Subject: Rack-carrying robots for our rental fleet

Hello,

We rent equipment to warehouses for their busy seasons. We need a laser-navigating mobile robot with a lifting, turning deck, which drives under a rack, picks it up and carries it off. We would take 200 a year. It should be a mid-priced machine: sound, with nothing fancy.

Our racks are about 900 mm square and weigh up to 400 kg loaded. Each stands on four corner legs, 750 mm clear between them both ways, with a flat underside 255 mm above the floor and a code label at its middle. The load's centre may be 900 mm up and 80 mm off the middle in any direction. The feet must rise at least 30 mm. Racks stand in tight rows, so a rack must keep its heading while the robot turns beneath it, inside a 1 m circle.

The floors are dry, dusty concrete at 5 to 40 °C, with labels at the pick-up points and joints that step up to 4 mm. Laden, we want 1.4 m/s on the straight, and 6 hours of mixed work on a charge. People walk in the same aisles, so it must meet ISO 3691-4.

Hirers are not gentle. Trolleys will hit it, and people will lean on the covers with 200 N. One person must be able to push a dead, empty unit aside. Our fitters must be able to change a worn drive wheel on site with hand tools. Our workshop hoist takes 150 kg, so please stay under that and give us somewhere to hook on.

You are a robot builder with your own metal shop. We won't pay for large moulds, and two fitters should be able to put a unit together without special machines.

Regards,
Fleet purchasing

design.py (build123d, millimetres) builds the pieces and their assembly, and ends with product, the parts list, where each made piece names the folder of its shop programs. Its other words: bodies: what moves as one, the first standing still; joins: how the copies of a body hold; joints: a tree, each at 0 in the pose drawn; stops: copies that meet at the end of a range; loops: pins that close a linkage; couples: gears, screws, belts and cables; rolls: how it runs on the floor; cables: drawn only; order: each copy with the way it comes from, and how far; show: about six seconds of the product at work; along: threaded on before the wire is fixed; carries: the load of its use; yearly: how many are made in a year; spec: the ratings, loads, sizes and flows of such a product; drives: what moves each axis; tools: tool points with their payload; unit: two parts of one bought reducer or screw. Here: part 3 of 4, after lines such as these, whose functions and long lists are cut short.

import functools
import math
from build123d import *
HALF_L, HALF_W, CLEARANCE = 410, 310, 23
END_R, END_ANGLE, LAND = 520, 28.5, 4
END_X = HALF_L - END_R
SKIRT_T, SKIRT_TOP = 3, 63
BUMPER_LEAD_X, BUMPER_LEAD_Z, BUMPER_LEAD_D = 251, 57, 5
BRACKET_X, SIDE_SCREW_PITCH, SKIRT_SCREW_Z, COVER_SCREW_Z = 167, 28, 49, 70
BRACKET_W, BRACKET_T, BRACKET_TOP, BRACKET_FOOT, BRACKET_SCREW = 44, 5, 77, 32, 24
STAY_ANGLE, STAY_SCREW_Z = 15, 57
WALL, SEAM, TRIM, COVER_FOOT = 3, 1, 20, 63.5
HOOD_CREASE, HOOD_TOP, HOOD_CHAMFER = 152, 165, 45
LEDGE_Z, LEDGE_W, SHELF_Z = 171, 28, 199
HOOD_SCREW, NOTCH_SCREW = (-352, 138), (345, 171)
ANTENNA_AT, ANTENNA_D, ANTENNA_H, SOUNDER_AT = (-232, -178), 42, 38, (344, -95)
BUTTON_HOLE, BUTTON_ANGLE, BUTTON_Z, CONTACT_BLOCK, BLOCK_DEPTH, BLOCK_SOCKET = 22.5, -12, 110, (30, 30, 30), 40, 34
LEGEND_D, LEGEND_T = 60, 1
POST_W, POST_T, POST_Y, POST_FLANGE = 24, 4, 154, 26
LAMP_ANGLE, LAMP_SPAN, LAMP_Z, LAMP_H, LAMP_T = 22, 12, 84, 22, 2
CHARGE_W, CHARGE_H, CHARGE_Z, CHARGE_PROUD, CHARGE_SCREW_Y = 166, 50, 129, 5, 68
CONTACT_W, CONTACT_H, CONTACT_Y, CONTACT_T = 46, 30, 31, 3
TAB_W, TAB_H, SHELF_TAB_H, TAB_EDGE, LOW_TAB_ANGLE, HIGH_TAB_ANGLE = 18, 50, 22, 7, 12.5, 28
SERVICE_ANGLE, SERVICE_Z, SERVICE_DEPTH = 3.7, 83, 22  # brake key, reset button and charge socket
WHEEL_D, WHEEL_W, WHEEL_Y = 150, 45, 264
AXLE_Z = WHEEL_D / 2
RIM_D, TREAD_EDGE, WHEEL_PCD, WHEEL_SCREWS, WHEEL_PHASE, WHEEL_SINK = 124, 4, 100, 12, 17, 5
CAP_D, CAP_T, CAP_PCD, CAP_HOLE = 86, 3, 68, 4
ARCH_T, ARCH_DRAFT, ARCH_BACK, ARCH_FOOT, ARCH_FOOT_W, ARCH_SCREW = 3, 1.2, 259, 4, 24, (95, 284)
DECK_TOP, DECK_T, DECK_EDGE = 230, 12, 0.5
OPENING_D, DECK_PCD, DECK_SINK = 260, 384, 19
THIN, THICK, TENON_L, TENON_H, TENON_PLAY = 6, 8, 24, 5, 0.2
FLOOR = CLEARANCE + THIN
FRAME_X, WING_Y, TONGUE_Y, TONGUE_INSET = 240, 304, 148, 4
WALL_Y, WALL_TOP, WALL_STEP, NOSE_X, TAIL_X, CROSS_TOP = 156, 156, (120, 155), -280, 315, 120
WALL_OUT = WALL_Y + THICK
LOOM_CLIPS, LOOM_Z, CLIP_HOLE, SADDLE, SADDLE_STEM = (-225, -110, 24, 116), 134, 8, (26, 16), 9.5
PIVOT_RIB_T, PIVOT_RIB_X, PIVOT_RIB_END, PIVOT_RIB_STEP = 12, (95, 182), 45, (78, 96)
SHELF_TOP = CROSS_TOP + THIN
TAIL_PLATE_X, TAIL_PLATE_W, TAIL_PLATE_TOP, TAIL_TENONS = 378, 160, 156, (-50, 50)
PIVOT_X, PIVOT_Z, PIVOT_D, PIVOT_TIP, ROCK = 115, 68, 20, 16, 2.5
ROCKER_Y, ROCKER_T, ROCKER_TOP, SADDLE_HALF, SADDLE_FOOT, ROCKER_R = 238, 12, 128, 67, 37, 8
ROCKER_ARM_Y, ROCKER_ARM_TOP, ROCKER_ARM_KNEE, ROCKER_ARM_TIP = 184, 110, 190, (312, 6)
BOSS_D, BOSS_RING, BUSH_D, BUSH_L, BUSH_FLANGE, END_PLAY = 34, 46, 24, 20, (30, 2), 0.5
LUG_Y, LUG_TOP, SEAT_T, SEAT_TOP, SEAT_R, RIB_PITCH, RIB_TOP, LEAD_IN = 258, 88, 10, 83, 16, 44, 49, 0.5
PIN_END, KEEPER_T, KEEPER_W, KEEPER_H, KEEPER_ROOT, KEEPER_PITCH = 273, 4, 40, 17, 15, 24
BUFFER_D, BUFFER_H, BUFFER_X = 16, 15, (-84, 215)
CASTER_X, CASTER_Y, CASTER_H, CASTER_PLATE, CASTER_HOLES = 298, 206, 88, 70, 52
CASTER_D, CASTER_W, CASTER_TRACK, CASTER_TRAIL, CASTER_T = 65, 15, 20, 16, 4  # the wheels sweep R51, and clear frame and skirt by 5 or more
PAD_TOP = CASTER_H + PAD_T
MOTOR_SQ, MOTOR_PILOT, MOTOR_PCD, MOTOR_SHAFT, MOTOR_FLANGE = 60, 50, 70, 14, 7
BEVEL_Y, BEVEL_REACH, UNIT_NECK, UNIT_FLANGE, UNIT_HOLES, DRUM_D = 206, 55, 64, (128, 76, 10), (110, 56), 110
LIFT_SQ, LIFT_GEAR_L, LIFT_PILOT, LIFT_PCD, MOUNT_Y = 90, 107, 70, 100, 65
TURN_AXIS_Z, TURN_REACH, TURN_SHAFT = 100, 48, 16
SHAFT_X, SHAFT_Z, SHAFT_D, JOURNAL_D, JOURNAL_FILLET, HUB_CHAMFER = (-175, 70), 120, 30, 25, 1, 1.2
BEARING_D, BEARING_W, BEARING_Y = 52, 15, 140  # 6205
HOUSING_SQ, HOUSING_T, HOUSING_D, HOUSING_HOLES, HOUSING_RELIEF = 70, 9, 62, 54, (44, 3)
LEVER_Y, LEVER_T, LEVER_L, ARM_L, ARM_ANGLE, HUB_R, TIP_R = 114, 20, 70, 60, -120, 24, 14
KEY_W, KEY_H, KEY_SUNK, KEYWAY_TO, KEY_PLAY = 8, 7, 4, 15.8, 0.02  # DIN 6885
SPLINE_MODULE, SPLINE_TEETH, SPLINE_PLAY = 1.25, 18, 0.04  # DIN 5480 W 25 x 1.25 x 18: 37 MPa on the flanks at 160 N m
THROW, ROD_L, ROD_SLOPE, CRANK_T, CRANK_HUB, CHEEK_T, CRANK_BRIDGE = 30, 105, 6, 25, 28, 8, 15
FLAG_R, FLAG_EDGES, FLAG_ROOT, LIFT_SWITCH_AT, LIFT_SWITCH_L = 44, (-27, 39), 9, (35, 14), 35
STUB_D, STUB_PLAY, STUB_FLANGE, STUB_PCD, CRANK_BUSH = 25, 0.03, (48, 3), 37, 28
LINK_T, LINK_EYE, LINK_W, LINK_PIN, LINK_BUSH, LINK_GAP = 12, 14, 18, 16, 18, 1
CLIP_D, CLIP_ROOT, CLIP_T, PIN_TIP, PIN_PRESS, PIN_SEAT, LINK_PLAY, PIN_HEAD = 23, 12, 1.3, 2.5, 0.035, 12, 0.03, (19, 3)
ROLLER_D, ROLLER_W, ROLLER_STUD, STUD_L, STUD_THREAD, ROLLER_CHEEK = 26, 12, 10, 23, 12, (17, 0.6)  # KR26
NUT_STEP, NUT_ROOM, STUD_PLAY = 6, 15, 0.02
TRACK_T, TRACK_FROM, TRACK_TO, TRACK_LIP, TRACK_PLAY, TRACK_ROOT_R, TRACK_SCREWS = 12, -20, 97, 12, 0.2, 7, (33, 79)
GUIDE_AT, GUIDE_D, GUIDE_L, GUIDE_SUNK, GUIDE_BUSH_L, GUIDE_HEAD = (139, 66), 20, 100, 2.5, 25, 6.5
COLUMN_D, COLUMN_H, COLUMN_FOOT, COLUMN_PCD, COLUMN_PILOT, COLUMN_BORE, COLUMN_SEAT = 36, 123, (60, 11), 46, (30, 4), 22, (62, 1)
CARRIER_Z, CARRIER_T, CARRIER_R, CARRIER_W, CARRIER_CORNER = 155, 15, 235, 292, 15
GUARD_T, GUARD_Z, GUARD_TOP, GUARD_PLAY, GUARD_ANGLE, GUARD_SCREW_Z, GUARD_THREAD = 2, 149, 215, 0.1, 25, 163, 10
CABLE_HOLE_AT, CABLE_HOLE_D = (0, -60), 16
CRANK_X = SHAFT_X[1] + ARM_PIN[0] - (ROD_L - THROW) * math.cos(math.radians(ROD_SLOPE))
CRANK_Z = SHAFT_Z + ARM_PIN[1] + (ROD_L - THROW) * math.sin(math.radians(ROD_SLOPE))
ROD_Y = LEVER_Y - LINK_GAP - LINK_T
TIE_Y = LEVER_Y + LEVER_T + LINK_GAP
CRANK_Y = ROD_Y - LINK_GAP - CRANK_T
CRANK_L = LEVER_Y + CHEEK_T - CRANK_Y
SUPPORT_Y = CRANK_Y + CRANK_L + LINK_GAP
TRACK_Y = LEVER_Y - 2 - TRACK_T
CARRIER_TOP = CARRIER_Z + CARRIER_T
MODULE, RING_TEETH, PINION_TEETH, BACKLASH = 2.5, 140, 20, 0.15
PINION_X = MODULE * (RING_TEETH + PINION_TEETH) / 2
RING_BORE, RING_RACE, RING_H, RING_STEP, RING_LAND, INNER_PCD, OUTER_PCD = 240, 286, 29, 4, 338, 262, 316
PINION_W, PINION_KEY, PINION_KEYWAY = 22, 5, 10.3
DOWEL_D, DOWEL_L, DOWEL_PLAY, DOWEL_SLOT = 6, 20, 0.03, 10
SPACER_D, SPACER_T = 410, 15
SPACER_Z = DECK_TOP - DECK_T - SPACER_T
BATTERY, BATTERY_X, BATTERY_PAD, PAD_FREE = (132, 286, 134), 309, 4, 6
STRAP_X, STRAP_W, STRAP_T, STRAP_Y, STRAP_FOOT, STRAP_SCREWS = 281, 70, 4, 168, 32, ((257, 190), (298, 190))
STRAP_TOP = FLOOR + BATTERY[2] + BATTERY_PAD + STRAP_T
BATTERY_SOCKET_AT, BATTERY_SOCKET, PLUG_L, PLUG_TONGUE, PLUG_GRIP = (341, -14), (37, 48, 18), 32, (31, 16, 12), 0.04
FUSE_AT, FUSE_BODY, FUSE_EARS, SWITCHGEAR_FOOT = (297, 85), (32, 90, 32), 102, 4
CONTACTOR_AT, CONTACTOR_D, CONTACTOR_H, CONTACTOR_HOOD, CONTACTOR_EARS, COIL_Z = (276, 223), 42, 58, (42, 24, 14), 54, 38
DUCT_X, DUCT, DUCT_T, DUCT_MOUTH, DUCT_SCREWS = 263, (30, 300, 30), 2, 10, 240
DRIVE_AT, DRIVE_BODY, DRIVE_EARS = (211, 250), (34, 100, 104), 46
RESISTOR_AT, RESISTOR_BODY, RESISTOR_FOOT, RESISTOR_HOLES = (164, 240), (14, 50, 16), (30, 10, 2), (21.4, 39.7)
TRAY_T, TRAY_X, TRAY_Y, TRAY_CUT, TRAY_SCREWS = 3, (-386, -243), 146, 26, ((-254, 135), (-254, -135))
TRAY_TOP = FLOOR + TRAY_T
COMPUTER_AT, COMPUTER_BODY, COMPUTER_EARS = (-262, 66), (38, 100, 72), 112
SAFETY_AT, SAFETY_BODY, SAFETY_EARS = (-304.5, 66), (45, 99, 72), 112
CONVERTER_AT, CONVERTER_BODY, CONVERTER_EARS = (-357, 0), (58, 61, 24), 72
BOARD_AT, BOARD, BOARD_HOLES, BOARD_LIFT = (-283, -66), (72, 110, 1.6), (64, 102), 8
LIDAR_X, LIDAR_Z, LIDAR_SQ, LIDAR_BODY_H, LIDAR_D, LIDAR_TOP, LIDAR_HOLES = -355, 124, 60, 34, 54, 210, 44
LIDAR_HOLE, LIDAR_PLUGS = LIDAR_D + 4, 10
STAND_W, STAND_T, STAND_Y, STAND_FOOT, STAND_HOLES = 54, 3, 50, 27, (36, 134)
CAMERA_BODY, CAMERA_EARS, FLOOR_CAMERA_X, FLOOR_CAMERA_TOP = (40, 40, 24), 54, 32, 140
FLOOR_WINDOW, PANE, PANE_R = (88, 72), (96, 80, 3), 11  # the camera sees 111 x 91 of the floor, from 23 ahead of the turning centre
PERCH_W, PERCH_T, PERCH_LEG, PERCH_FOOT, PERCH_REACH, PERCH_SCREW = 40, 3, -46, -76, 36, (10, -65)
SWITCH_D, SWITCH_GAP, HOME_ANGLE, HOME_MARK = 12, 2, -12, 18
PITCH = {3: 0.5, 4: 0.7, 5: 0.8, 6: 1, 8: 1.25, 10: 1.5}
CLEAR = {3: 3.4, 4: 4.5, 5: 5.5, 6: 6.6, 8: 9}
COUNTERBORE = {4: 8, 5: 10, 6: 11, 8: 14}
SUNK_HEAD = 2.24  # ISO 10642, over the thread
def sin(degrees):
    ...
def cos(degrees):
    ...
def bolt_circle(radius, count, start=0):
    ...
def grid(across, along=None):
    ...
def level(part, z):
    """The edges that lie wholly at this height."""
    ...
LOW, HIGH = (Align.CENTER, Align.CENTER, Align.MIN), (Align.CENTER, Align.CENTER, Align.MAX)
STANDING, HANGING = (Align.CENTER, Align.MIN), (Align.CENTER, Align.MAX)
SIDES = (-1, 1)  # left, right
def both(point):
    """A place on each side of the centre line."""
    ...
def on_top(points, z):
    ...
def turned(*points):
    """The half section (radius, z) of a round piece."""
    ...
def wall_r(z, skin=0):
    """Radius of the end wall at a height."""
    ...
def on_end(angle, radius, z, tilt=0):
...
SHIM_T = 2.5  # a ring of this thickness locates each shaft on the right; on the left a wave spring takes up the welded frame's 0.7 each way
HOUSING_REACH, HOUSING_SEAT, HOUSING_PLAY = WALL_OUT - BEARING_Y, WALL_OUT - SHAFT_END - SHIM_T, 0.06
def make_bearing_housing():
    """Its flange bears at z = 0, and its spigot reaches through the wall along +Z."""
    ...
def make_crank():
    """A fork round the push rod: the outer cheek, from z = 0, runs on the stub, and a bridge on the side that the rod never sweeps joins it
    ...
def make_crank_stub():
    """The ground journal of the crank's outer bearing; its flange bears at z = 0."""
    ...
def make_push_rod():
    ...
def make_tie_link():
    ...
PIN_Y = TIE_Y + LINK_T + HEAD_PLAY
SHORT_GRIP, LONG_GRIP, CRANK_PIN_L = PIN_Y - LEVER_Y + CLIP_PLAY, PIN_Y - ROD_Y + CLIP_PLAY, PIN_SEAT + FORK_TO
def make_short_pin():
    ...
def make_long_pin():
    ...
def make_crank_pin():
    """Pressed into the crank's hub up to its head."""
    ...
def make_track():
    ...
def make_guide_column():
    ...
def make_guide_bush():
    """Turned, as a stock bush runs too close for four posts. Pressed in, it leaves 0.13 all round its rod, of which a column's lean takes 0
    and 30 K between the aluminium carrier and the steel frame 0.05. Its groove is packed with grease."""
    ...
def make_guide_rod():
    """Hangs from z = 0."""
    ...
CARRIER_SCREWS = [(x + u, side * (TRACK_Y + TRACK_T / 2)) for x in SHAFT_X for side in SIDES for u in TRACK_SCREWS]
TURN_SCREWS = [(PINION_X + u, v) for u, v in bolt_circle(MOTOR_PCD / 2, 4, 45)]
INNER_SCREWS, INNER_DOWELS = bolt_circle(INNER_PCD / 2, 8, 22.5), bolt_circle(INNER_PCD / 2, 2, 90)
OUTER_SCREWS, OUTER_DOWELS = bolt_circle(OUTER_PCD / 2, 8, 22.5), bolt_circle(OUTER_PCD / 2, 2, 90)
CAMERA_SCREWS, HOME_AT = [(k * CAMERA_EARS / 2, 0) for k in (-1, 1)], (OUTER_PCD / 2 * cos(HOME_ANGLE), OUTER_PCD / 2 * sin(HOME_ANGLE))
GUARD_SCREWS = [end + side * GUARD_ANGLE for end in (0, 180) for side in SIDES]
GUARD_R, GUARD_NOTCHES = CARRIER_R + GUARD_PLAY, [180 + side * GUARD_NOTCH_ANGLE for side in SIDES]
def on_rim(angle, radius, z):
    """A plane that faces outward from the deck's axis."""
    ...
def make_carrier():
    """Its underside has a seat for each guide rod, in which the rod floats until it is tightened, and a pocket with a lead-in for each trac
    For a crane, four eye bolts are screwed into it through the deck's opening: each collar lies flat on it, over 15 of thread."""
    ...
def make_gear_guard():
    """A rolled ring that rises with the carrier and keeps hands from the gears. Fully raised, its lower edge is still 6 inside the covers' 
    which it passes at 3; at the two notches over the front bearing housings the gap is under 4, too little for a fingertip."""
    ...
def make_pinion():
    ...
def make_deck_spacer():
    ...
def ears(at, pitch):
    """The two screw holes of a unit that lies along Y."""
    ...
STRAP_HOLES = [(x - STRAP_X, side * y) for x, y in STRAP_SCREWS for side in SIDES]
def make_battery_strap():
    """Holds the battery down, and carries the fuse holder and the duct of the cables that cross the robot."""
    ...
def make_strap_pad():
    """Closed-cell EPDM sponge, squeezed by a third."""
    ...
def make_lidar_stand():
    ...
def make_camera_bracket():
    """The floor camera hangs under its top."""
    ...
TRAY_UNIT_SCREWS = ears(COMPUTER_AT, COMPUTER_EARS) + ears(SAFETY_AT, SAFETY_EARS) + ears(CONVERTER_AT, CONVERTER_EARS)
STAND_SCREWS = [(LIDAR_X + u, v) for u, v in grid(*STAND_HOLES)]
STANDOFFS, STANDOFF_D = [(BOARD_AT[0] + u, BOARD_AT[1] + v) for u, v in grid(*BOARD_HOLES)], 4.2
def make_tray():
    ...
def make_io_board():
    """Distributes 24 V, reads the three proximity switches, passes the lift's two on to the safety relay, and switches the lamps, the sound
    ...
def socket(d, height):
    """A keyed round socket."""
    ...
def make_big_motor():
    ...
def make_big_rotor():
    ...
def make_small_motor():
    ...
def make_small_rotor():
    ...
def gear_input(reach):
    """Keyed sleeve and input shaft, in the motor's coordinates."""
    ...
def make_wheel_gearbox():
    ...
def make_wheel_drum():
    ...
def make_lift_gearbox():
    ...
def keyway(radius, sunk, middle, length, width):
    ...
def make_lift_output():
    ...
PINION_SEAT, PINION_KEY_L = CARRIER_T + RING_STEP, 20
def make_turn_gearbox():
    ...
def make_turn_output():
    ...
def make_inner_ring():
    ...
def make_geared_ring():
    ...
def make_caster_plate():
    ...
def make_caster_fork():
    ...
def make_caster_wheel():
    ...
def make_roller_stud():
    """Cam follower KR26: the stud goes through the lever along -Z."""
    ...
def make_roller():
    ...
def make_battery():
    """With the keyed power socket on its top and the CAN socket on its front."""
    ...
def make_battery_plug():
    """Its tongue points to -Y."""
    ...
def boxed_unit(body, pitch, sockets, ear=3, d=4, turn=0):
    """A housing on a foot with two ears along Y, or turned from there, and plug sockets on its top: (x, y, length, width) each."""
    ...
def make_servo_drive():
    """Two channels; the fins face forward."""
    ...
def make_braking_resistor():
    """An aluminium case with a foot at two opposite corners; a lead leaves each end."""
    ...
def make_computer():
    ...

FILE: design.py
def make_safety_relay():
    return boxed_unit(SAFETY_BODY, SAFETY_EARS, [(x, y, 20, 20) for x in (-11, 11) for y in (-36, -12, 12, 36)], d=3)


def make_converter():
    return boxed_unit(CONVERTER_BODY, CONVERTER_EARS, [(18, 0, 10, 40)], d=3)


def make_contactor():
    """A sealed can with its ears along X, a hood over its two studs, and the coil's socket toward -Y."""
    with BuildPart() as contactor:
        with BuildSketch():
            SlotCenterToCenter(CONTACTOR_EARS, 14)
            with GridLocations(CONTACTOR_EARS, 1, 2, 1):
                Circle(CLEAR[4] / 2, mode=Mode.SUBTRACT)
        extrude(amount=SWITCHGEAR_FOOT)
        Cylinder(CONTACTOR_D / 2, CONTACTOR_H, align=LOW)
        with Locations((0, 0, CONTACTOR_H)):
            Box(*CONTACTOR_HOOD, align=LOW)
        with Locations((0, -CONTACTOR_D / 2, COIL_Z)):
            Box(12, 8, 10)
    return contactor.part


def make_fuse_holder():
    """Its studs, fuses and return bar lie under a lid; the cables enter at both ends and at its rear."""
    return boxed_unit(FUSE_BODY, FUSE_EARS, [], SWITCHGEAR_FOOT)


def make_cable_duct():
    """It lies along Y; cables are laid in between its lips."""
    width, length, height = DUCT
    with BuildPart() as duct:
        with BuildSketch(Plane.XZ):
            Rectangle(width, height, align=STANDING)
            with Locations((0, DUCT_T)):
                Rectangle(width - 2 * DUCT_T, height - 2 * DUCT_T, align=STANDING, mode=Mode.SUBTRACT)
                Rectangle(DUCT_MOUTH, height, align=STANDING, mode=Mode.SUBTRACT)
        extrude(amount=length / 2, both=True)
        with on_top(ears((0, 0), DUCT_SCREWS), DUCT_T):
            Hole(CLEAR[4] / 2, DUCT_T)
    return duct.part


def make_floor_pane():
    with BuildPart() as pane:
        extrude(pane_outline(), PANE[2])
    return pane.part


def make_camera():
    """Code reader with a ring light; it looks along +Z."""
    with BuildPart() as camera:
        add(boxed_unit(CAMERA_BODY, CAMERA_EARS, []))
        with Locations((0, 0, CAMERA_BODY[2])):
            Cylinder(16, 3, align=LOW)
            Cylinder(7, 5, align=LOW)
        with Locations(Plane((CAMERA_BODY[0] / 2, 0, 12), z_dir=(1, 0, 0))):
            socket(11, 6)
    return camera.part


def make_lidar():
    with BuildPart() as lidar:
        Box(LIDAR_SQ, LIDAR_SQ, LIDAR_BODY_H, align=LOW)
        fillet(edges().filter_by(Axis.Z), 6)
        neck, top = HOOD_TOP + 8 - LIDAR_Z, LIDAR_TOP - LIDAR_Z
        revolve(turned((0, 0), (LIDAR_D / 2, 0), (LIDAR_D / 2, neck), (LIDAR_D / 2 - 2, neck), (LIDAR_D / 2 - 6, top - 6), (LIDAR_D / 2 - 4, top - 6), (LIDAR_D / 2 - 4, top - 2), (LIDAR_D / 2 - 6, top), (0, top)), Axis.Z)
        with Locations(*[Plane((LIDAR_SQ / 2, side * LIDAR_PLUGS, 16), z_dir=(1, 0, 0)) for side in SIDES]):  # Ethernet; supply, field selection and safety outputs
            socket(13, 8)
        with on_top(grid(LIDAR_HOLES), 0):
            Cylinder(4 / 2, 8, align=LOW, mode=Mode.SUBTRACT)
    return lidar.part


def proximity_switch(reach, length):
    """M12 barrel with its lock nut on z = 0; the sensing face is toward -Z."""
    with BuildPart() as switch:
        with Locations((0, 0, -reach)):
            Cylinder(SWITCH_D / 2, length, align=LOW)
        with BuildSketch():
            RegularPolygon(17 / 2, 6, major_radius=False)
        extrude(amount=4)
    return switch.part


HOME_REACH = CARRIER_T + RING_STEP - SWITCH_GAP


def panel_unit(barrel, length, *head):
    """Something that is nutted into a panel at z = 0; head: (radius, z) outward from its rim."""
    with BuildPart() as unit:
        revolve(turned((0, -length), (barrel / 2 - 1, -length), (barrel / 2 - 1, -12), (barrel / 2, -12), (barrel / 2, 0), *head, (0, head[-1][1])), Axis.Z)
    return unit.part


def make_stop_button():
    return panel_unit(22, 28, (14, 0), (14, 4), (9, 4), (9, 8), (16, 8), (16, 12), (13, 15), (6, 16))


def make_contact_block():
    """Clips on to the tail of a stop button or the main switch, in whose coordinates it is drawn; its socket faces +X."""
    with BuildPart() as block:
        with Locations((0, 0, -BLOCK_DEPTH)):
            Box(*CONTACT_BLOCK, align=LOW)
        add(make_stop_button(), mode=Mode.SUBTRACT)
        with Locations((CONTACT_BLOCK[0] / 2, 0, -BLOCK_SOCKET)):
            Box(12, 20, 10)
    return block.part


def make_reset_button():
    return panel_unit(22, SERVICE_DEPTH, (14, 0), (14, 3), (13, 4), (10, 4), (10, 5))


def make_brake_key():
    """With its key drawn out."""
    with BuildPart() as switch:
        add(panel_unit(22, SERVICE_DEPTH, (14, 0), (14, 2), (12, 4)))
        with Locations((0, 0, 4)):
            Box(2, 9, 12, align=HIGH, mode=Mode.SUBTRACT)
    return switch.part


def make_charge_socket():
    """With its cap on."""
    return panel_unit(22, SERVICE_DEPTH, (14, 0), (14, 2), (12, 2), (12, 4))


def make_sounder():
    return panel_unit(22, 16, (14, 0), (14, 7), (12, 10), (9, 10), (9, 8))


def make_main_switch():
    with BuildPart() as switch:
        add(panel_unit(22, 28, (14, 0), (14, 3)))
        with BuildSketch(Plane.XY.offset(3)):
            SlotOverall(26, 7, rotation=90)
        extrude(amount=6)
    return switch.part


def make_antenna():
    with BuildPart() as antenna:
        add(panel_unit(SWITCH_D, 14, (ANTENNA_D / 2, 0), (ANTENNA_D / 2, ANTENNA_H)))
        fillet(level(antenna, ANTENNA_H), 6)
    return antenna.part


def make_lamp():
    """A flexible strip that lies on the rear panel; it is drawn about the axis of the end's arc."""
    low, high = LAMP_Z - LAMP_H / 2, LAMP_Z + LAMP_H / 2
    with BuildPart() as lamp:
        revolve(turned((wall_r(low), low), (wall_r(low) + LAMP_T, low), (wall_r(high) + LAMP_T, high), (wall_r(high), high)), Axis.Z, LAMP_SPAN)
    return lamp.part


CHARGE_BACK, CHARGE_SEAT = TAIL_PLATE_X + THIN, 14


def charge_face(radius):
    with Locations((END_X - CHARGE_BACK, 0, 0)):
        return Cylinder(radius, 2 * CHARGE_H, mode=Mode.PRIVATE)


def charge_contact(height):
    """A copper pad whose rim is moulded into the block."""
    with BuildPart() as contact:
        Box(height, CONTACT_W, CONTACT_H, align=(Align.MIN, Align.CENTER, Align.CENTER))
        Box(CONTACT_T, CONTACT_W + 2 * CONTACT_T, CONTACT_H + 2 * CONTACT_T, align=(Align.MAX, Align.CENTER, Align.CENTER))
    return contact.part


def make_charge_block():
    """Its back is x = 0."""
    with BuildPart() as block:
        extrude(Plane.YZ * charge_window(0), 2 * TRIM, dir=(1, 0, 0))
        add(charge_face(END_R + CHARGE_PROUD), mode=Mode.INTERSECT)
        with Locations(*[(TRIM, side * CONTACT_Y, 0) for side in SIDES]):
            add(charge_contact(TRIM), mode=Mode.SUBTRACT)
        with Locations(*[Plane((CHARGE_SEAT, y, 0), z_dir=(1, 0, 0)) for y, _ in CHARGE_SCREWS]):
            Cylinder(COUNTERBORE[5] / 2, TRIM, align=LOW, mode=Mode.SUBTRACT)
            Hole(CLEAR[5] / 2, CHARGE_SEAT)
    return block.part


def make_charge_contact():
    return charge_contact(HALF_L + CHARGE_PROUD - CHARGE_BACK - TRIM - CONTACT_T)


# ======================================================================== standard parts

def hex_socket(across, top, depth):
    with BuildSketch(Plane.XY.offset(top), mode=Mode.PRIVATE) as hexagon:
        RegularPolygon(across / 2, 6, major_radius=False)
    extrude(hexagon.sketch, -depth, mode=Mode.SUBTRACT)


CAP_HEAD, BUTTON_HEAD = {3: (5.5, 2.5), 4: (7, 3), 5: (8.5, 4), 6: (10, 5), 8: (13, 6)}, {4: (7.6, 2.2, 2.5), 5: (9.5, 2.75, 3), 6: (10.5, 3.3, 4)}


@functools.cache
def screw(name):
    """A screw by its standard and size, such as ISO4762 M6x20."""
    standard, size = name.split(" M")
    d, length = map(int, size.split("x"))
    tip = [(0, -length), (0.4 * d, -length), (d / 2, 0.1 * d - length)]
    with BuildPart() as part:
        if standard == "ISO4762":
            head, key = CAP_HEAD[d]
            revolve(turned(*tip, (d / 2, 0), (head / 2, 0), (head / 2, 0.9 * d), (head / 2 - 0.1 * d, d), (0, d)), Axis.Z)
            hex_socket(key, d, 0.55 * d)
        elif standard == "ISO7380":
            head, height, key = BUTTON_HEAD[d]
            with BuildSketch(Plane.XZ):
                with BuildLine():
                    Polyline((0.2 * head, height), (0, height), *tip, (d / 2, 0), (head / 2, 0), (head / 2, 0.15 * height))
                    RadiusArc((head / 2, 0.15 * height), (0.2 * head, height), -0.55 * head)
                make_face()
            revolve(axis=Axis.Z)
            hex_socket(key, height, 0.7 * height)
        elif standard == "ISO10642":
            revolve(turned(*tip, (d / 2, (1 - SUNK_HEAD) * d / 2), (SUNK_HEAD * d / 2, 0), (0, 0)), Axis.Z)
            hex_socket(round(0.65 * d), 0, 0.44 * d)
        else:
            revolve(turned(*tip, (d / 2, 0), (0, 0)), Axis.Z)
            hex_socket(d / 2, 0, 0.5 * d)
    return part.part


def sleeve(outside, bore, height, flange=None):
    """A washer, bush or bearing ring on z = 0; flange: (diameter, thickness) below it."""
    with BuildPart() as part:
        Cylinder(outside / 2, height, align=LOW)
        if flange:
            Cylinder(flange[0] / 2, flange[1], align=HIGH)
        Hole(bore / 2)
    return part.part


BEARING_LAND, BEARING_PITCH_D, BEARING_BALL = 33.6, 39, 8


def make_bearing_inner_ring():
    with BuildPart() as ring:
        add(sleeve(BEARING_LAND, JOURNAL_D, BEARING_W))
        with Locations((0, 0, BEARING_W / 2)):
            Torus(BEARING_PITCH_D / 2, BEARING_BALL / 2 + 0.05, mode=Mode.SUBTRACT)
    return ring.part


def make_bearing_outer_ring():
    """With its seals and its row of balls, as a ring."""
    with BuildPart() as ring:
        add(sleeve(BEARING_D, BEARING_LAND + 0.1, BEARING_W))
        with Locations((0, 0, BEARING_W / 2)):
            Torus(BEARING_PITCH_D / 2, BEARING_BALL / 2)
    return ring.part


def nut(thread, across, height):
    with BuildPart() as part:
        with BuildSketch():
            RegularPolygon(across / 2, 6, major_radius=False)
            Circle(thread / 2, mode=Mode.SUBTRACT)
        extrude(amount=height)
    return part.part


def hex_spacer(thread, length, stud):
    """Male below, female above."""
    with BuildPart() as part:
        with BuildSketch():
            RegularPolygon((thread + 3) / 2, 6, major_radius=False)
        extrude(amount=length)
        Cylinder(thread / 2, stud, align=HIGH)
        with Locations((0, 0, length)):
            Hole(thread / 2, 12)
    return part.part


def key(length, width, height):
    """DIN 6885 A: it lies along Z, on x = 0."""
    with BuildPart() as part:
        extrude(keyway(0, 0, 0, length, width), height)
    return part.part


def make_dowel():
    with BuildPart() as dowel:
        Cylinder(DOWEL_D / 2, DOWEL_L, align=LOW)
        chamfer(edges().filter_by(GeomType.CIRCLE), 0.6)
    return dowel.part


def make_e_clip():
    with BuildPart() as clip:
        with BuildSketch():
            Circle(CLIP_D / 2)
            Circle(CLIP_ROOT / 2, mode=Mode.SUBTRACT)
            Rectangle(CLIP_D, 0.85 * CLIP_ROOT, align=(Align.MIN, Align.CENTER), mode=Mode.SUBTRACT)
        extrude(amount=CLIP_T)
    return clip.part


def grommet(hole, wall, lip):
    with BuildPart() as part:
        bore, waist, rim = hole / 4, hole / 2, hole / 2 + lip
        revolve(turned((bore, -lip), (rim, -lip), (rim, 0), (waist, 0), (waist, wall), (rim, wall), (rim, wall + lip), (bore, wall + lip)), Axis.Z)
    return part.part


def make_loom_clip():
    """A wire saddle that stands on z = 0, with its split, barbed stud below; the loom runs through it along X."""
    with BuildPart() as clip:
        with BuildSketch(Plane.YZ):
            with Locations((0, SADDLE_STEM + SADDLE[1] / 2)):
                RectangleRounded(*SADDLE, 3)
                RectangleRounded(SADDLE[0] - 3, SADDLE[1] - 3, 1.5, mode=Mode.SUBTRACT)
            Rectangle(CLIP_HOLE + 4, SADDLE_STEM, align=STANDING)
        extrude(amount=2.5, both=True)
        Cylinder(CLIP_HOLE / 2 + 2, 1.5, align=LOW)
        stud, barb, catch = CLIP_HOLE / 2 - 0.2, CLIP_HOLE / 2 + 0.6, -THICK - 0.2
        revolve(turned((0, 0), (0, catch - 4), (stud - 1, catch - 4), (barb, catch - 0.5), (barb, catch), (stud, catch), (stud, 0)), Axis.Z)
        Box(CLIP_HOLE / 2, 2 * CLIP_HOLE, 2 * THICK, align=HIGH, mode=Mode.SUBTRACT)
    return clip.part


def make_buffer():
    with BuildPart() as buffer:
        Cylinder(BUFFER_D / 2, BUFFER_H, align=LOW)
        Cylinder(6 / 2, THIN, align=HIGH)
    return buffer.part


# ======================================================================== where each copy stands

UP, DOWN, FRONT, REAR, LEFT, RIGHT = (0, 0, 1), (0, 0, -1), (-1, 0, 0), (1, 0, 0), (0, -1, 0), (0, 1, 0)
FLIP, ENDS = Rot(180, 0, 0), (-1, 1)  # front, rear


def facing(point, z, x=None):
    return Plane(point, x_dir=x, z_dir=z).location


def lengthwise(x, inner, thickness, side, z=0):
    """An upright plate along X, with its inner face this far from the middle."""
    return facing((x, inner + thickness if side > 0 else -inner, z), LEFT, REAR)


def standing(x, inner, side):
    """An upright plate along X, whose top face looks outward."""
    return facing((x, side * inner, 0), (0, side, 0), (-side, 0, 0))

def crosswise(x, y=0):
    return facing((x, y, 0), REAR, RIGHT)


def outward(x, y, z, side):
    return facing((x, side * y, z), (0, side, 0), REAR)


def lying(points, z):
    return [Pos(x, y, z) for x, y in points]


CRANK_WAY, ROD_WAY = (-cos(ROD_SLOPE), 0, sin(ROD_SLOPE)), (cos(ROD_SLOPE), 0, -sin(ROD_SLOPE))
CRANK_PIN = (CRANK_X + THROW * CRANK_WAY[0], CRANK_Z + THROW * CRANK_WAY[2])
CASTERS = [(end * CASTER_X, side * CASTER_Y) for end in ENDS for side in SIDES]
CORNERS = [(x, side) for x in SHAFT_X for side in SIDES]
UNIT_Y, BOSS_Y = ROCKER_Y + ROCKER_T, SEAT_Y + BUSH_FLANGE[1] + END_PLAY
CRANK_AT, SUPPORT_AT = facing((CRANK_X, CRANK_Y + CRANK_L, CRANK_Z), LEFT, CRANK_WAY), standing(CRANK_X, SUPPORT_Y, 1)
LIFT_OUTPUT_AT = facing((CRANK_X, MOUNT_Y, CRANK_Z), RIGHT, CRANK_WAY)
TURN_OUTPUT_AT = Pos(PINION_X, 0, CARRIER_Z) * Rot(0, 0, 180 / PINION_TEETH)
ARM_WAY = (cos(ARM_ANGLE), 0, sin(ARM_ANGLE))
SHAFTS = [facing((x, 0, SHAFT_Z), LEFT, ARM_WAY) for x in SHAFT_X]
WHEELS = [outward(0, WHEEL_Y, AXLE_Z, side) for side in SIDES]
UNITS = [facing((0, side * UNIT_Y, AXLE_Z), (0, side, 0), FRONT) for side in SIDES]
MOTORS = ([facing((-BEVEL_REACH, side * BEVEL_Y, AXLE_Z), REAR, RIGHT) for side in SIDES]
          + [facing((CRANK_X, MOUNT_Y - LIFT_GEAR_L, CRANK_Z), RIGHT, FRONT), facing((PINION_X, TURN_REACH, TURN_AXIS_Z), LEFT, REAR)])  # wheels, lift, turn
PINS = [facing((x, PIN_Y, z), RIGHT, DOWN) for x, z in ARM_PINS]  # short, long
LINK_EYES = [(CRANK_PIN, ROD_Y, RIGHT), (ARM_PINS[1], ROD_Y + LINK_T, LEFT), *[(at, TIE_Y, RIGHT) for at in ARM_PINS]]  # the push rod's two, then the tie link's
CASTER_WHEELS = [(x + CASTER_TRAIL, y + side * CASTER_TRACK / 2, CASTER_D / 2) for x, y in CASTERS for side in SIDES]
ROLLERS = [facing((x + LEVER_L, side * LEVER_Y, SHAFT_Z), (0, -side, 0), REAR) for x, side in CORNERS]
BEARINGS = [outward(x, BEARING_Y, SHAFT_Z, side) for x, side in CORNERS]
HOUSINGS = [facing((x, side * WALL_OUT, SHAFT_Z), (0, -side, 0), REAR) for x, side in CORNERS]
FRONT_STOP = on_nose().offset(LEGEND_T).location
BRAKE_KEY, RESET, CHARGE_SOCKET = (on_tail(k).location for k in (-1, 0, 1))
MAIN_SWITCH, REAR_STOP = (recess_floor(side).location for side in SIDES)
SOUNDER, ANTENNA = Pos(*SOUNDER_AT, SHELF_Z), Pos(*ANTENNA_AT, HOOD_TOP)
NUT_H, NUT_SAG, HEAD_SAG, WALL_OVER = 4, 0.35, 0.08, 0.09  # flat faces stand off curved walls, and a formed wall may run thick
HALF_TURNS = [Rot(0, 0, 180), Location()]
BLOCKS = [FRONT_STOP * HALF_TURNS[0], REAR_STOP, MAIN_SWITCH * HALF_TURNS[0]]
PLUG_AT = Pos(BATTERY_SOCKET_AT[0], BATTERY_SOCKET_AT[1] + BATTERY_SOCKET[1] / 2, FLOOR + BATTERY[2] + BATTERY_SOCKET[2] / 2)
COLUMN_Z = FLOOR - COLUMN_SEAT[1]


def behind_panel(screws, height):
    """Where the tabs of this height stand, which take these screws of the rear panel."""
    return [on_end(a, wall_r(z + TAB_EDGE, WALL + WALL_OVER) - HEAD_SAG - THIN, z + TAB_EDGE - height).location for a, z in screws]


PLACES = {
    # frame
    "Base plate": [Pos(0, 0, CLEARANCE)],
    "Side wall": [lengthwise(0, WALL_Y, THICK, side) for side in SIDES],
    "Cross wall": [crosswise(-FRAME_X), crosswise(FRAME_X - THIN)],
    "Lift mount": [lengthwise(CRANK_X, MOUNT_Y, THICK, 1)], "Crank support": [SUPPORT_AT],
    "Gusset": [facing((THIN / 2 - FRAME_X - side * THIN / 2, side * WALL_OUT, FLOOR), (side, 0, 0), (0, side, 0)) for side in SIDES],
    "Front pad": [Pos(0, 0, PAD_TOP) * FLIP, Pos(0, 0, CASTER_H)],
    "Shelf": [Pos(0, 0, SHELF_TOP) * FLIP, Pos(0, 0, CROSS_TOP)],
    "Pivot lug": [standing(PIVOT_X, LUG_Y, side) for side in SIDES], "Pivot seat": [standing(PIVOT_X, WALL_OUT, side) for side in SIDES],
    "Lug rib": [crosswise(x - THICK / 2, y) for x, y in LUG_RIBS],
    "Floor rib": [crosswise(FLOOR_RIB_X - THICK / 2)], "Pivot rib": [crosswise(x - PIVOT_RIB_T / 2) for x in PIVOT_RIB_X],
    "Tail plate": [crosswise(TAIL_PLATE_X)],
    "Notch bracket": [Pos(NOTCH_SCREW[0], side * POST_Y, CASTER_H) * turn for side, turn in zip(SIDES, HALF_TURNS)],
    "Panel tab": behind_panel(tab_screws()[:2], TAB_H), "Shelf tab": behind_panel(tab_screws()[2:], SHELF_TAB_H),
    "Skirt stay": [turn * on_end(side * STAY_ANGLE, END_R - SKIRT_T - HEAD_SAG - THIN, FLOOR).location for turn in HALF_TURNS for side in SIDES],
    "Cover bracket": [turn * Pos(end * BRACKET_X, HALF_W - WALL, FLOOR) for turn in HALF_TURNS for end in ENDS],
    "Bracket screw": lying(BRACKET_SCREWS, FLOOR + BRACKET_T),
    # rockers, wheels and casters
    "Rocker": [lengthwise(0, ROCKER_Y, ROCKER_T, side) for side in SIDES],
    "Rocker boss": [outward(PIVOT_X, BOSS_Y, PIVOT_Z, side) for side in SIDES],
    "Rocker arm": [lengthwise(0, ROCKER_ARM_Y, ROCKER_T, side) for side in SIDES],
    "Rear pad": lying(CASTERS[2:], CASTER_H),
    "Pivot bush": [at for side in SIDES for at in (outward(PIVOT_X, BOSS_Y, PIVOT_Z, side), outward(PIVOT_X, BOSS_Y + BOSS_L, PIVOT_Z, side) * FLIP)],
    "Pivot pin": [outward(PIVOT_X, SEAT_Y, PIVOT_Z, side) for side in SIDES],
    "Keeper": [lengthwise(PIVOT_X, LUG_Y + THICK, KEEPER_T, side, KEEPER_Z) for side in SIDES],
    "Keeper screw": [outward(PIVOT_X + u, LUG_Y + THICK + KEEPER_T, z, side) for side in SIDES for u, z in KEEPER_SCREWS],
    "Buffer": lying(BUFFERS, FLOOR),
    "Wheel gearbox": UNITS, "Wheel drum": UNITS, "Wheel input": MOTORS[:2],
    "Gearbox screw": [outward(u, UNIT_Y + UNIT_FLANGE[2] - 6, z, side) for side in SIDES for u, z in UNIT_SCREWS],
    "Big motor": MOTORS[:3], "Big rotor": MOTORS[:3], "Small motor": MOTORS[3:], "Small rotor": MOTORS[3:],
    "Motor screw": [motor * Pos(u, v, -MOTOR_FLANGE) * FLIP for motor in MOTORS for u, v in bolt_circle(MOTOR_PCD / 2, 4, 45)],
    "Wheel rim": WHEELS, "Tread": WHEELS,
    "Wheel screw": [wheel * at for wheel in WHEELS for at in lying(bolt_circle(WHEEL_PCD / 2, WHEEL_SCREWS, WHEEL_PHASE), WHEEL_W - WHEEL_SINK)],
    "Hub cap": [wheel * Pos(0, 0, WHEEL_W - CAP_T) for wheel in WHEELS],
    "Hub cap screw": [wheel * at for wheel in WHEELS for at in lying(bolt_circle(CAP_PCD / 2, 3, 180), WHEEL_W)],
    "Caster plate": lying(CASTERS, 0), "Caster fork": lying(CASTERS, 0),
    "Caster wheel": [facing(at, RIGHT, REAR) for at in CASTER_WHEELS],
    "Caster screw": [Pos(x + u, y + v, CASTER_H - CASTER_T) * FLIP for x, y in CASTERS for u, v in grid(CASTER_HOLES)],
    # lift
    "Cross shaft": SHAFTS,
    "Left lever": [lengthwise(x, LEVER_Y, LEVER_T, -1, SHAFT_Z) for x in SHAFT_X],
    "Right lever": [lengthwise(x, LEVER_Y, LEVER_T, 1, SHAFT_Z) for x in SHAFT_X],
    "Lever key": [shaft * Pos(JOURNAL_D / 2 - KEY_SUNK, 0, -side * KEY_AT) for shaft in SHAFTS for side in SIDES],
    "Shaft spacer": [outward(x, LEVER_Y + LEVER_T, SHAFT_Z, side) for x, side in CORNERS],
    "Bearing inner ring": BEARINGS, "Bearing outer ring": BEARINGS, "Bearing housing": HOUSINGS,
    "Housing screw": [housing * Pos(u, v, -HOUSING_T) * FLIP for housing in HOUSINGS for u, v in grid(HOUSING_HOLES)],
    "Bearing spring": [housing * Pos(0, 0, HOUSING_SEAT) for housing in HOUSINGS[::2]], "Bearing shim": [housing * Pos(0, 0, HOUSING_SEAT) for housing in HOUSINGS[1::2]],
    "Roller stud": ROLLERS, "Roller": ROLLERS,
    "Roller nut": [at * Pos(0, 0, NUT_STEP - LEVER_T) * FLIP for at in ROLLERS],
    "Crank": [CRANK_AT], "Crank bush": [CRANK_AT], "Crank pin": [CRANK_AT * Pos(THROW, 0, CRANK_PIN_L)],
    "Crank stub": [SUPPORT_AT * Pos(0, CRANK_Z, THICK)], "Stub screw": [SUPPORT_AT * at for at in lying(STUB_SCREWS, THICK + STUB_FLANGE[1])],
    "Crank screw": [CRANK_AT * facing((0, 0.1 * SPLINE_MODULE - JOURNAL_D / 2 - 16, CRANK_L - CRANK_T / 2), LEFT)],
    "Push rod": [facing((CRANK_PIN[0], ROD_Y + LINK_T, CRANK_PIN[1]), LEFT, ROD_WAY)],
    "Tie link": [lengthwise(ARM_PINS[0][0], TIE_Y, LINK_T, 1, ARM_PINS[0][1])],
    "Short pin": PINS[:1], "Long pin": PINS[1:],
    "Link bush": [facing((x, y, z), way, DOWN) for (x, z), y, way in LINK_EYES],
    "E-clip": [pin * Pos(0, 0, -grip - CLIP_T) for pin, grip in zip(PINS, (SHORT_GRIP, LONG_GRIP))],
    "Lift gearbox": [facing((CRANK_X, MOUNT_Y, CRANK_Z), RIGHT, REAR)], "Lift output": [LIFT_OUTPUT_AT], "Lift input": MOTORS[2:3],
    "Lift gearbox screw": [outward(CRANK_X + u, MOUNT_Y + THICK, CRANK_Z + v, 1) for u, v in bolt_circle(LIFT_PCD / 2, 4, 45)],
    "Lift switch": [SUPPORT_AT * at for at in lying(LIFT_SWITCHES, THICK)],
    "Guide column": [Pos(x, y, COLUMN_Z) * HALF_TURNS[x < 0] for x, y in GUIDES],
    "Column screw": lying(COLUMN_SCREWS, COLUMN_Z + COLUMN_FOOT[1]),
    "Guide bush": lying(GUIDES, COLUMN_Z + COLUMN_H - GUIDE_BUSH_L),
    "Guide rod": lying(GUIDES, CARRIER_Z + GUIDE_SUNK),
    "Track": [lengthwise(x, TRACK_Y, TRACK_T, side, SHAFT_Z) for x, side in CORNERS],
    "Carrier": [Pos(0, 0, CARRIER_Z)],
    "Gear guard": [Location()], "Guard screw": [on_rim(angle, GUARD_R + GUARD_T, GUARD_SCREW_Z).location for angle in GUARD_SCREWS],
    "Grommet": lying([CABLE_HOLE_AT], CARRIER_Z),
    "Rod screw": lying(GUIDES, CARRIER_TOP - GUIDE_HEAD), "Track screw": lying(CARRIER_SCREWS, CARRIER_TOP - 7),
    # deck turn
    "Turn gearbox": [Pos(PINION_X, 0, CARRIER_Z)], "Turn output": [TURN_OUTPUT_AT], "Turn input": MOTORS[3:],
    "Turn gearbox screw": lying(TURN_SCREWS, CARRIER_TOP - 6),
    "Pinion": [TURN_OUTPUT_AT * Pos(0, 0, PINION_SEAT)],
    "Pinion key": [TURN_OUTPUT_AT * Pos(TURN_SHAFT / 2 - 3, 0, PINION_SEAT + PINION_KEY_L / 2 + 1)],
    "Pinion washer": [TURN_OUTPUT_AT * Pos(0, 0, PINION_SEAT + PINION_W)],
    "Pinion screw": [TURN_OUTPUT_AT * Pos(0, 0, PINION_SEAT + PINION_W + 2)],
    "Inner ring": [Pos(0, 0, CARRIER_TOP)], "Geared ring": [Pos(0, 0, CARRIER_TOP)],
    "Dowel": lying(INNER_DOWELS, CARRIER_TOP - DOWEL_L / 2) + lying(OUTER_DOWELS, SPACER_Z - DOWEL_L / 2),
    "Ring screw": lying(INNER_SCREWS, CARRIER_TOP + RING_H - 9),
    "Home switch": [Pos(*HOME_AT, CARRIER_Z) * FLIP],
    "Deck spacer": [Pos(0, 0, SPACER_Z)],
    "Spacer screw": lying(OUTER_SCREWS, SPACER_Z + SPACER_T - 9),
    "Deck": [Pos(0, 0, DECK_TOP - DECK_T)],
    "Deck screw": lying(bolt_circle(DECK_PCD / 2, 8), DECK_TOP - (DECK_SINK - 8 * SUNK_HEAD) / 2),
    # electrics
    "Battery": [Pos(BATTERY_X, 0, FLOOR)], "Battery plug": [PLUG_AT],
    "Battery strap": [Pos(STRAP_X, 0, SHELF_TOP)],
    "Strap pad": [Pos(STRAP_X, 0, STRAP_TOP - STRAP_T - PAD_FREE)],
    "Strap screw": [Pos(STRAP_X + u, y, SHELF_TOP + STRAP_T) for u, y in STRAP_HOLES],
    "Fuse holder": lying([FUSE_AT], STRAP_TOP),
    "Contactor": [at * turn for at, turn in zip(lying(both(CONTACTOR_AT), SHELF_TOP), HALF_TURNS)],  # charge, main
    "Switchgear screw": lying(ears(FUSE_AT, FUSE_EARS), STRAP_TOP + SWITCHGEAR_FOOT) + lying([at for screw_at in CONTACTOR_SCREWS for at in both(screw_at)], SHELF_TOP + SWITCHGEAR_FOOT),
    "Cable duct": [Pos(DUCT_X, 0, STRAP_TOP)], "Duct screw": lying(ears((DUCT_X, 0), DUCT_SCREWS), STRAP_TOP + DUCT_T),
    "Loom clip": [outward(x, WALL_OUT, LOOM_Z, side) for side in SIDES for x in LOOM_CLIPS],
    "Servo drive": lying(both(DRIVE_AT), FLOOR), "Servo drive screw": lying(DRIVE_SCREWS, FLOOR + 3),
    "Braking resistor": lying(both(RESISTOR_AT), FLOOR), "Resistor screw": lying(RESISTOR_SCREWS, FLOOR + RESISTOR_FOOT[2]),
    "Tray": [Pos(0, 0, FLOOR)], "Tray screw": lying(TRAY_SCREWS, TRAY_TOP),
    "Computer": lying([COMPUTER_AT], TRAY_TOP), "Safety relay": lying([SAFETY_AT], TRAY_TOP), "Converter": lying([CONVERTER_AT], TRAY_TOP),
    "Unit screw": lying(TRAY_UNIT_SCREWS, TRAY_TOP + 3),
    "Standoff": lying(STANDOFFS, FLOOR),
    "IO board": lying([BOARD_AT], FLOOR + BOARD_LIFT), "Board screw": lying(STANDOFFS, FLOOR + BOARD_LIFT + BOARD[2]),
    "Lidar stand": [Pos(LIDAR_X, 0, TRAY_TOP)], "Stand screw": lying(STAND_SCREWS, TRAY_TOP + STAND_T),
    "Lidar": [Pos(LIDAR_X, 0, LIDAR_Z)], "Lidar screw": [Pos(LIDAR_X + u, v, LIDAR_Z - STAND_T) * FLIP for u, v in grid(LIDAR_HOLES)],
    "Camera": [Pos(FLOOR_CAMERA_X, 0, FLOOR_CAMERA_TOP) * Rot(0, 180, 0), Pos(0, 0, CARRIER_TOP) * Rot(0, 0, -90)],
    "Camera bracket": [Pos(FLOOR_CAMERA_X, 0, FLOOR)], "Camera bracket screw": lying(PERCH_SCREWS, FLOOR + PERCH_T), "Floor pane": [Pos(0, 0, FLOOR - PANE[2])],
    "Camera screw": [at * FLIP for at in lying(ears((FLOOR_CAMERA_X, 0), CAMERA_EARS), FLOOR_CAMERA_TOP - 3)] + lying(CAMERA_SCREWS, CARRIER_TOP + 3),
    "Charge block": [Pos(CHARGE_BACK, 0, CHARGE_Z)],
    "Charge contact": [Pos(CHARGE_BACK + TRIM, side * CONTACT_Y, CHARGE_Z) for side in SIDES],
    "Charge screw": [facing((CHARGE_BACK + CHARGE_SEAT, y, z), REAR) for y, z in CHARGE_SCREWS],
    "Stop button": [FRONT_STOP, REAR_STOP], "Reset button": [RESET], "Main switch": [MAIN_SWITCH], "Sounder": [SOUNDER], "Antenna": [ANTENNA],
    "Brake key": [BRAKE_KEY], "Charge socket": [CHARGE_SOCKET], "Contact block": BLOCKS,
    "Stop legend": [on_nose().location],
    "Panel nut": [at * Pos(0, 0, -wall - NUT_H) for at, wall in ((FRONT_STOP, LEGEND_T + WALL + NUT_SAG), (SOUNDER, WALL), (REAR_STOP, WALL + WALL_OVER), (MAIN_SWITCH, WALL + WALL_OVER),
                                                                 *[(at, WALL + NUT_SAG) for at in (BRAKE_KEY, RESET, CHARGE_SOCKET)])],
    "Antenna nut": [ANTENNA * Pos(0, 0, -WALL - NUT_H)],
    "Lamp": [Pos(END_X, 0, 0) * Rot(0, 0, side * LAMP_ANGLE - LAMP_SPAN / 2) for side in SIDES],
    # outside
    "Skirt": HALF_TURNS, "Bumper": HALF_TURNS, "Arch": HALF_TURNS,
    "Arch screw": lying(ARCH_SCREWS, FLOOR + ARCH_FOOT),
    "Skirt screw": [at.location for end in ENDS for at in side_screws(end, SKIRT_SCREW_Z)],
    "Stay screw": [turn * on_end(side * STAY_ANGLE, END_R, STAY_SCREW_Z).location for turn in HALF_TURNS for side in SIDES],
    "Lead grommet": [outward(end * BUMPER_LEAD_X, HALF_W - SKIRT_T, BUMPER_LEAD_Z, side) for end in ENDS for side in SIDES],
    "Front cover": [Location()], "Rear cover": [Location()], "Rear panel": [Location()],
    "Hood post": lying(both(HOOD_SCREW), TRAY_TOP),
    "Cover screw": [at.offset(wall_r(COVER_SCREW_Z) - END_R + HEAD_SAG).location for end in ENDS for at in side_screws(end, COVER_SCREW_Z)] + lying(both(HOOD_SCREW), HOOD_TOP) + lying(both(NOTCH_SCREW), LEDGE_Z),
    "Panel screw": [on_end(a, wall_r(z) + HEAD_SAG, z).location for a, z in tab_screws()],
}

# Screws and nuts are locked with medium thread locker; those that bear on ABS have a nylon patch instead, and are only snug.
SCREWS = {
    "Bracket screw": "ISO4762 M5x10", "Keeper screw": "ISO7380 M5x12", "Gearbox screw": "ISO4762 M6x16", "Motor screw": "ISO4762 M5x16", "Wheel screw": "ISO4762 M4x25",
    "Hub cap screw": "ISO10642 M3x10", "Caster screw": "ISO4762 M8x12", "Housing screw": "ISO10642 M6x16", "Crank screw": "ISO4026 M6x16", "Lift gearbox screw": "ISO4762 M6x20",
    "Column screw": "ISO4762 M5x16", "Rod screw": "ISO4762 M8x20", "Track screw": "ISO4762 M6x20", "Turn gearbox screw": "ISO4762 M5x20", "Pinion screw": "ISO7380 M6x12",
    "Ring screw": "ISO4762 M8x35", "Spacer screw": "ISO4762 M8x20", "Deck screw": "ISO10642 M8x25", "Strap screw": "ISO4762 M6x10", "Switchgear screw": "ISO4762 M4x8",
    "Servo drive screw": "ISO4762 M4x8", "Tray screw": "ISO4762 M5x8", "Unit screw": "ISO4762 M3x6", "Board screw": "ISO4762 M3x6", "Stand screw": "ISO4762 M3x6",
    "Lidar screw": "ISO4762 M4x10", "Camera screw": "ISO4762 M4x10", "Charge screw": "ISO4762 M5x20", "Arch screw": "ISO4762 M5x10", "Skirt screw": "ISO7380 M5x8",
    "Cover screw": "ISO7380 M5x10", "Panel screw": "ISO7380 M5x10", "Stay screw": "ISO7380 M4x8", "Guard screw": "ISO10642 M3x10",
    "Stub screw": "ISO10642 M4x10", "Duct screw": "ISO7380 M4x6", "Camera bracket screw": "ISO4762 M5x8", "Resistor screw": "ISO4762 M3x8",
}


def every(name, piece=None):
    """All copies of a piece; a screw needs only its name."""
    piece = screw(SCREWS[name]) if piece is None else piece
    return [at * piece for at in PLACES[name]]


if __name__ == "__main__":
    assembly = Compound(children=[
        *every("Base plate", make_base_plate()),  # Base plate
        *every("Side wall", make_side_wall()),  # Side wall
        *every("Cross wall", make_cross_wall()),  # Cross wall
        *every("Lift mount", make_lift_mount()),  # Lift mount
        *every("Crank support", make_crank_support()),  # Crank support
        *every("Gusset", make_gusset()),  # Gusset
        *every("Front pad", make_front_pad()),  # Front pad
        *every("Shelf", make_shelf()),  # Shelf
        *every("Pivot lug", make_pivot_lug()),  # Pivot lug
        *every("Pivot seat", make_pivot_seat()),  # Pivot seat
        *every("Lug rib", make_lug_rib()),  # Lug rib
        *every("Floor rib", make_floor_rib()),  # Floor rib
        *every("Pivot rib", make_pivot_rib()),  # Pivot rib
        *every("Tail plate", make_tail_plate()),  # Tail plate
        *every("Notch bracket", make_notch_bracket()),  # Notch bracket
        *every("Panel tab", make_panel_tab()),  # Panel tab
        *every("Shelf tab", make_shelf_tab()),  # Shelf tab
        *every("Skirt stay", make_skirt_stay()),  # Skirt stay
        *every("Cover bracket", make_cover_bracket()),  # Cover bracket
        *every("Bracket screw"),  # Bracket screw
        *every("Rocker", make_rocker()),  # Rocker
        *every("Rocker boss", make_rocker_boss()),  # Rocker boss
        *every("Rocker arm", make_rocker_arm()),  # Rocker arm
        *every("Rear pad", make_rear_pad()),  # Rear pad
        *every("Pivot bush", sleeve(BUSH_D, PIVOT_D, BUSH_L - BUSH_FLANGE[1], BUSH_FLANGE)),  # Pivot bush
        *every("Pivot pin", make_pivot_pin()),  # Pivot pin
        *every("Keeper", make_keeper()),  # Keeper
        *every("Keeper screw"),  # Keeper screw
        *every("Buffer", make_buffer()),  # Buffer
        *every("Wheel gearbox", make_wheel_gearbox()),  # Wheel gearbox
        *every("Wheel drum", make_wheel_drum()),  # Wheel drum
        *every("Wheel input", gear_input(BEVEL_REACH - 13)),  # Wheel input
        *every("Gearbox screw"),  # Gearbox screw
        *every("Big motor", make_big_motor()),  # Big motor
        *every("Big rotor", make_big_rotor()),  # Big rotor
        *every("Small motor", make_small_motor()),  # Small motor
        *every("Small rotor", make_small_rotor()),  # Small rotor
        *every("Motor screw"),  # Motor screw
        *every("Wheel rim", make_wheel_rim()),  # Wheel rim
        *every("Tread", make_tread()),  # Tread
        *every("Wheel screw"),  # Wheel screw
        *every("Hub cap", make_hub_cap()),  # Hub cap
        *every("Hub cap screw"),  # Hub cap screw
        *every("Caster plate", make_caster_plate()),  # Caster plate
        *every("Caster fork", make_caster_fork()),  # Caster fork
        *every("Caster wheel", make_caster_wheel()),  # Caster wheel
        *every("Caster screw"),  # Caster screw
        *every("Cross shaft", make_cross_shaft()),  # Cross shaft
        *every("Left lever", make_left_lever()),  # Left lever
        *every("Right lever", make_right_lever()),  # Right lever
        *every("Lever key", Box(KEY_H, KEY_W, LEVER_T, align=(Align.MIN, Align.CENTER, Align.CENTER))),  # Lever key
        *every("Shaft spacer", make_shaft_spacer()),  # Shaft spacer
        *every("Bearing inner ring", make_bearing_inner_ring()),  # Bearing inner ring
        *every("Bearing outer ring", make_bearing_outer_ring()),  # Bearing outer ring
        *every("Bearing shim", sleeve(BEARING_D - 0.2, 42, SHIM_T)),  # Bearing shim
        *every("Bearing spring", sleeve(BEARING_D - 0.5, 42, SHIM_T)),  # Bearing spring
        *every("Bearing housing", make_bearing_housing()),  # Bearing housing
        *every("Housing screw"),  # Housing screw
        *every("Roller stud", make_roller_stud()),  # Roller stud
        *every("Roller", make_roller()),  # Roller
        *every("Roller nut", nut(ROLLER_STUD, 16, 8.4)),  # Roller nut
        *every("Crank", make_crank()),  # Crank
        *every("Crank pin", make_crank_pin()),  # Crank pin
        *every("Crank bush", sleeve(CRANK_BUSH, STUB_D + 0.02, CHEEK_T)),  # Crank bush
        *every("Crank stub", make_crank_stub()),  # Crank stub
        *every("Stub screw"),  # Stub screw
        *every("Crank screw"),  # Crank screw
        *every("Push rod", make_push_rod()),  # Push rod
        *every("Tie link", make_tie_link()),  # Tie link
        *every("Short pin", make_short_pin()),  # Short pin
        *every("Long pin", make_long_pin()),  # Long pin
        *every("Link bush", sleeve(LINK_BUSH, LINK_PIN + 0.02, LINK_T - LINK_GAP, (24, LINK_GAP - 0.1))),  # Link bush
        *every("E-clip", make_e_clip()),  # E-clip
        *every("Lift gearbox", make_lift_gearbox()),  # Lift gearbox
        *every("Lift output", make_lift_output()),  # Lift output

        *every("Lift input", gear_input(LIFT_GEAR_L - 51)),  # Lift input
        *every("Lift gearbox screw"),  # Lift gearbox screw
        *every("Lift switch", proximity_switch(THICK, LIFT_SWITCH_L)),  # Lift switch
        *every("Guide column", make_guide_column()),  # Guide column
        *every("Column screw"),  # Column screw
        *every("Guide bush", make_guide_bush()),  # Guide bush
        *every("Guide rod", make_guide_rod()),  # Guide rod
        *every("Track", make_track()),  # Track
        *every("Carrier", make_carrier()),  # Carrier
        *every("Gear guard", make_gear_guard()),  # Gear guard
        *every("Guard screw"),  # Guard screw
        *every("Grommet", grommet(CABLE_HOLE_D, CARRIER_T, 2)),  # Grommet
        *every("Rod screw"),  # Rod screw
        *every("Track screw"),  # Track screw
        *every("Turn gearbox", make_turn_gearbox()),  # Turn gearbox
        *every("Turn output", make_turn_output()),  # Turn output
        *every("Turn input", gear_input(TURN_REACH - 11)),  # Turn input
        *every("Turn gearbox screw"),  # Turn gearbox screw
        *every("Pinion", make_pinion()),  # Pinion
        *every("Pinion key", key(PINION_KEY_L, PINION_KEY, PINION_KEY)),  # Pinion key
        *every("Pinion washer", sleeve(22, CLEAR[6], 2)),  # Pinion washer
        *every("Pinion screw"),  # Pinion screw
        *every("Inner ring", make_inner_ring()),  # Inner ring
        *every("Geared ring", make_geared_ring()),  # Geared ring
        *every("Dowel", make_dowel()),  # Dowel
        *every("Ring screw"),  # Ring screw
        *every("Home switch", proximity_switch(HOME_REACH, 40)),  # Home switch
        *every("Deck spacer", make_deck_spacer()),  # Deck spacer
        *every("Spacer screw"),  # Spacer screw
        *every("Deck", make_deck()),  # Deck
        *every("Deck screw"),  # Deck screw
        *every("Battery", make_battery()),  # Battery
        *every("Battery plug", make_battery_plug()),  # Battery plug
        *every("Battery strap", make_battery_strap()),  # Battery strap
        *every("Strap pad", make_strap_pad()),  # Strap pad
        *every("Strap screw"),  # Strap screw
        *every("Fuse holder", make_fuse_holder()),  # Fuse holder
        *every("Contactor", make_contactor()),  # Contactor
        *every("Switchgear screw"),  # Switchgear screw
        *every("Cable duct", make_cable_duct()),  # Cable duct
        *every("Duct screw"),  # Duct screw
        *every("Loom clip", make_loom_clip()),  # Loom clip
        *every("Servo drive", make_servo_drive()),  # Servo drive
        *every("Servo drive screw"),  # Servo drive screw
        *every("Braking resistor", make_braking_resistor()),  # Braking resistor
        *every("Resistor screw"),  # Resistor screw
        *every("Tray", make_tray()),  # Tray
        *every("Tray screw"),  # Tray screw
        *every("Computer", make_computer()),  # Computer
        *every("Safety relay", make_safety_relay()),  # Safety relay
        *every("Converter", make_converter()),  # Converter
        *every("Unit screw"),  # Unit screw
        *every("Standoff", sleeve(STANDOFF_D, 3, BOARD_LIFT)),  # Standoff
        *every("IO board", make_io_board()),  # IO board
        *every("Board screw"),  # Board screw
        *every("Lidar stand", make_lidar_stand()),  # Lidar stand
        *every("Stand screw"),  # Stand screw
        *every("Lidar", make_lidar()),  # Lidar
        *every("Lidar screw"),  # Lidar screw
        *every("Camera", make_camera()),  # Camera
        *every("Camera bracket", make_camera_bracket()),  # Camera bracket
        *every("Camera bracket screw"),  # Camera bracket screw
        *every("Floor pane", make_floor_pane()),  # Floor pane
        *every("Camera screw"),  # Camera screw
        *every("Charge block", make_charge_block()),  # Charge block
        *every("Charge contact", make_charge_contact()),  # Charge contact
        *every("Charge screw"),  # Charge screw
        *every("Stop button", make_stop_button()),  # Stop button
        *every("Reset button", make_reset_button()),  # Reset button
        *every("Main switch", make_main_switch()),  # Main switch
        *every("Contact block", make_contact_block()),  # Contact block
        *every("Stop legend", sleeve(LEGEND_D, BUTTON_HOLE, LEGEND_T)),  # Stop legend
        *every("Brake key", make_brake_key()),  # Brake key
        *every("Charge socket", make_charge_socket()),  # Charge socket
        *every("Sounder", make_sounder()),  # Sounder
        *every("Antenna", make_antenna()),  # Antenna
        *every("Panel nut", nut(22, 27, NUT_H)),  # Panel nut
        *every("Antenna nut", nut(SWITCH_D, 17, NUT_H)),  # Antenna nut
        *every("Lamp", make_lamp()),  # Lamp
        *every("Skirt", make_skirt()),  # Skirt
        *every("Bumper", make_bumper()),  # Bumper
        *every("Arch", make_arch()),  # Arch
        *every("Arch screw"),  # Arch screw
        *every("Skirt screw"),  # Skirt screw
        *every("Stay screw"),  # Stay screw
        *every("Lead grommet", grommet(BUMPER_LEAD_D, SKIRT_T, 1.5)),  # Lead grommet
        *every("Front cover", make_front_cover()),  # Front cover
        *every("Rear cover", make_rear_cover()),  # Rear cover
        *every("Rear panel", make_rear_panel()),  # Rear panel
        *every("Hood post", hex_spacer(5, HOOD_TOP - WALL - TRAY_TOP, 8)),  # Hood post
        *every("Cover screw"),  # Cover screw
        *every("Panel screw"),  # Panel screw
    ])


# ======================================================================== the product

def copies(name, *numbers):
    return [f"{name}-{n}" for n in numbers or range(1, len(PLACES[name]) + 1)]


def lot(name, k, size):
    """The k-th run of so many copies."""
    return copies(name, *range(k * size + 1, (k + 1) * size + 1))


def all_of(*names):
    return [copy for name in names for copy in copies(name)]


def nth(n, *names):
    return [f"{name}-{n}" for name in names]


def made(material, finish, *names):
    return {name: {"folder": name.lower().replace(" ", "_"), "material": material, "finish": finish} for name in names}


def bought(what, finish, material, grams, threads=()):
    return {"bought": what, "finish": finish, "material": material, "grams": grams, **({"threads": list(threads)} if threads else {})}


def thread(d, start, end, male=False, pitch=None):
    return {"male": male, "d": d, "pitch": pitch or PITCH[d], "from": list(start), "to": list(end)}


def tapped(d, points, depth, plane=Plane.XY):
    return [thread(d, plane.from_local_coords((x, y, 0)), plane.from_local_coords((x, y, -depth))) for x, y in points]


def barrel(d):
    return [thread(d, (0, 0, 0), (0, 0, -12), True, 1)]
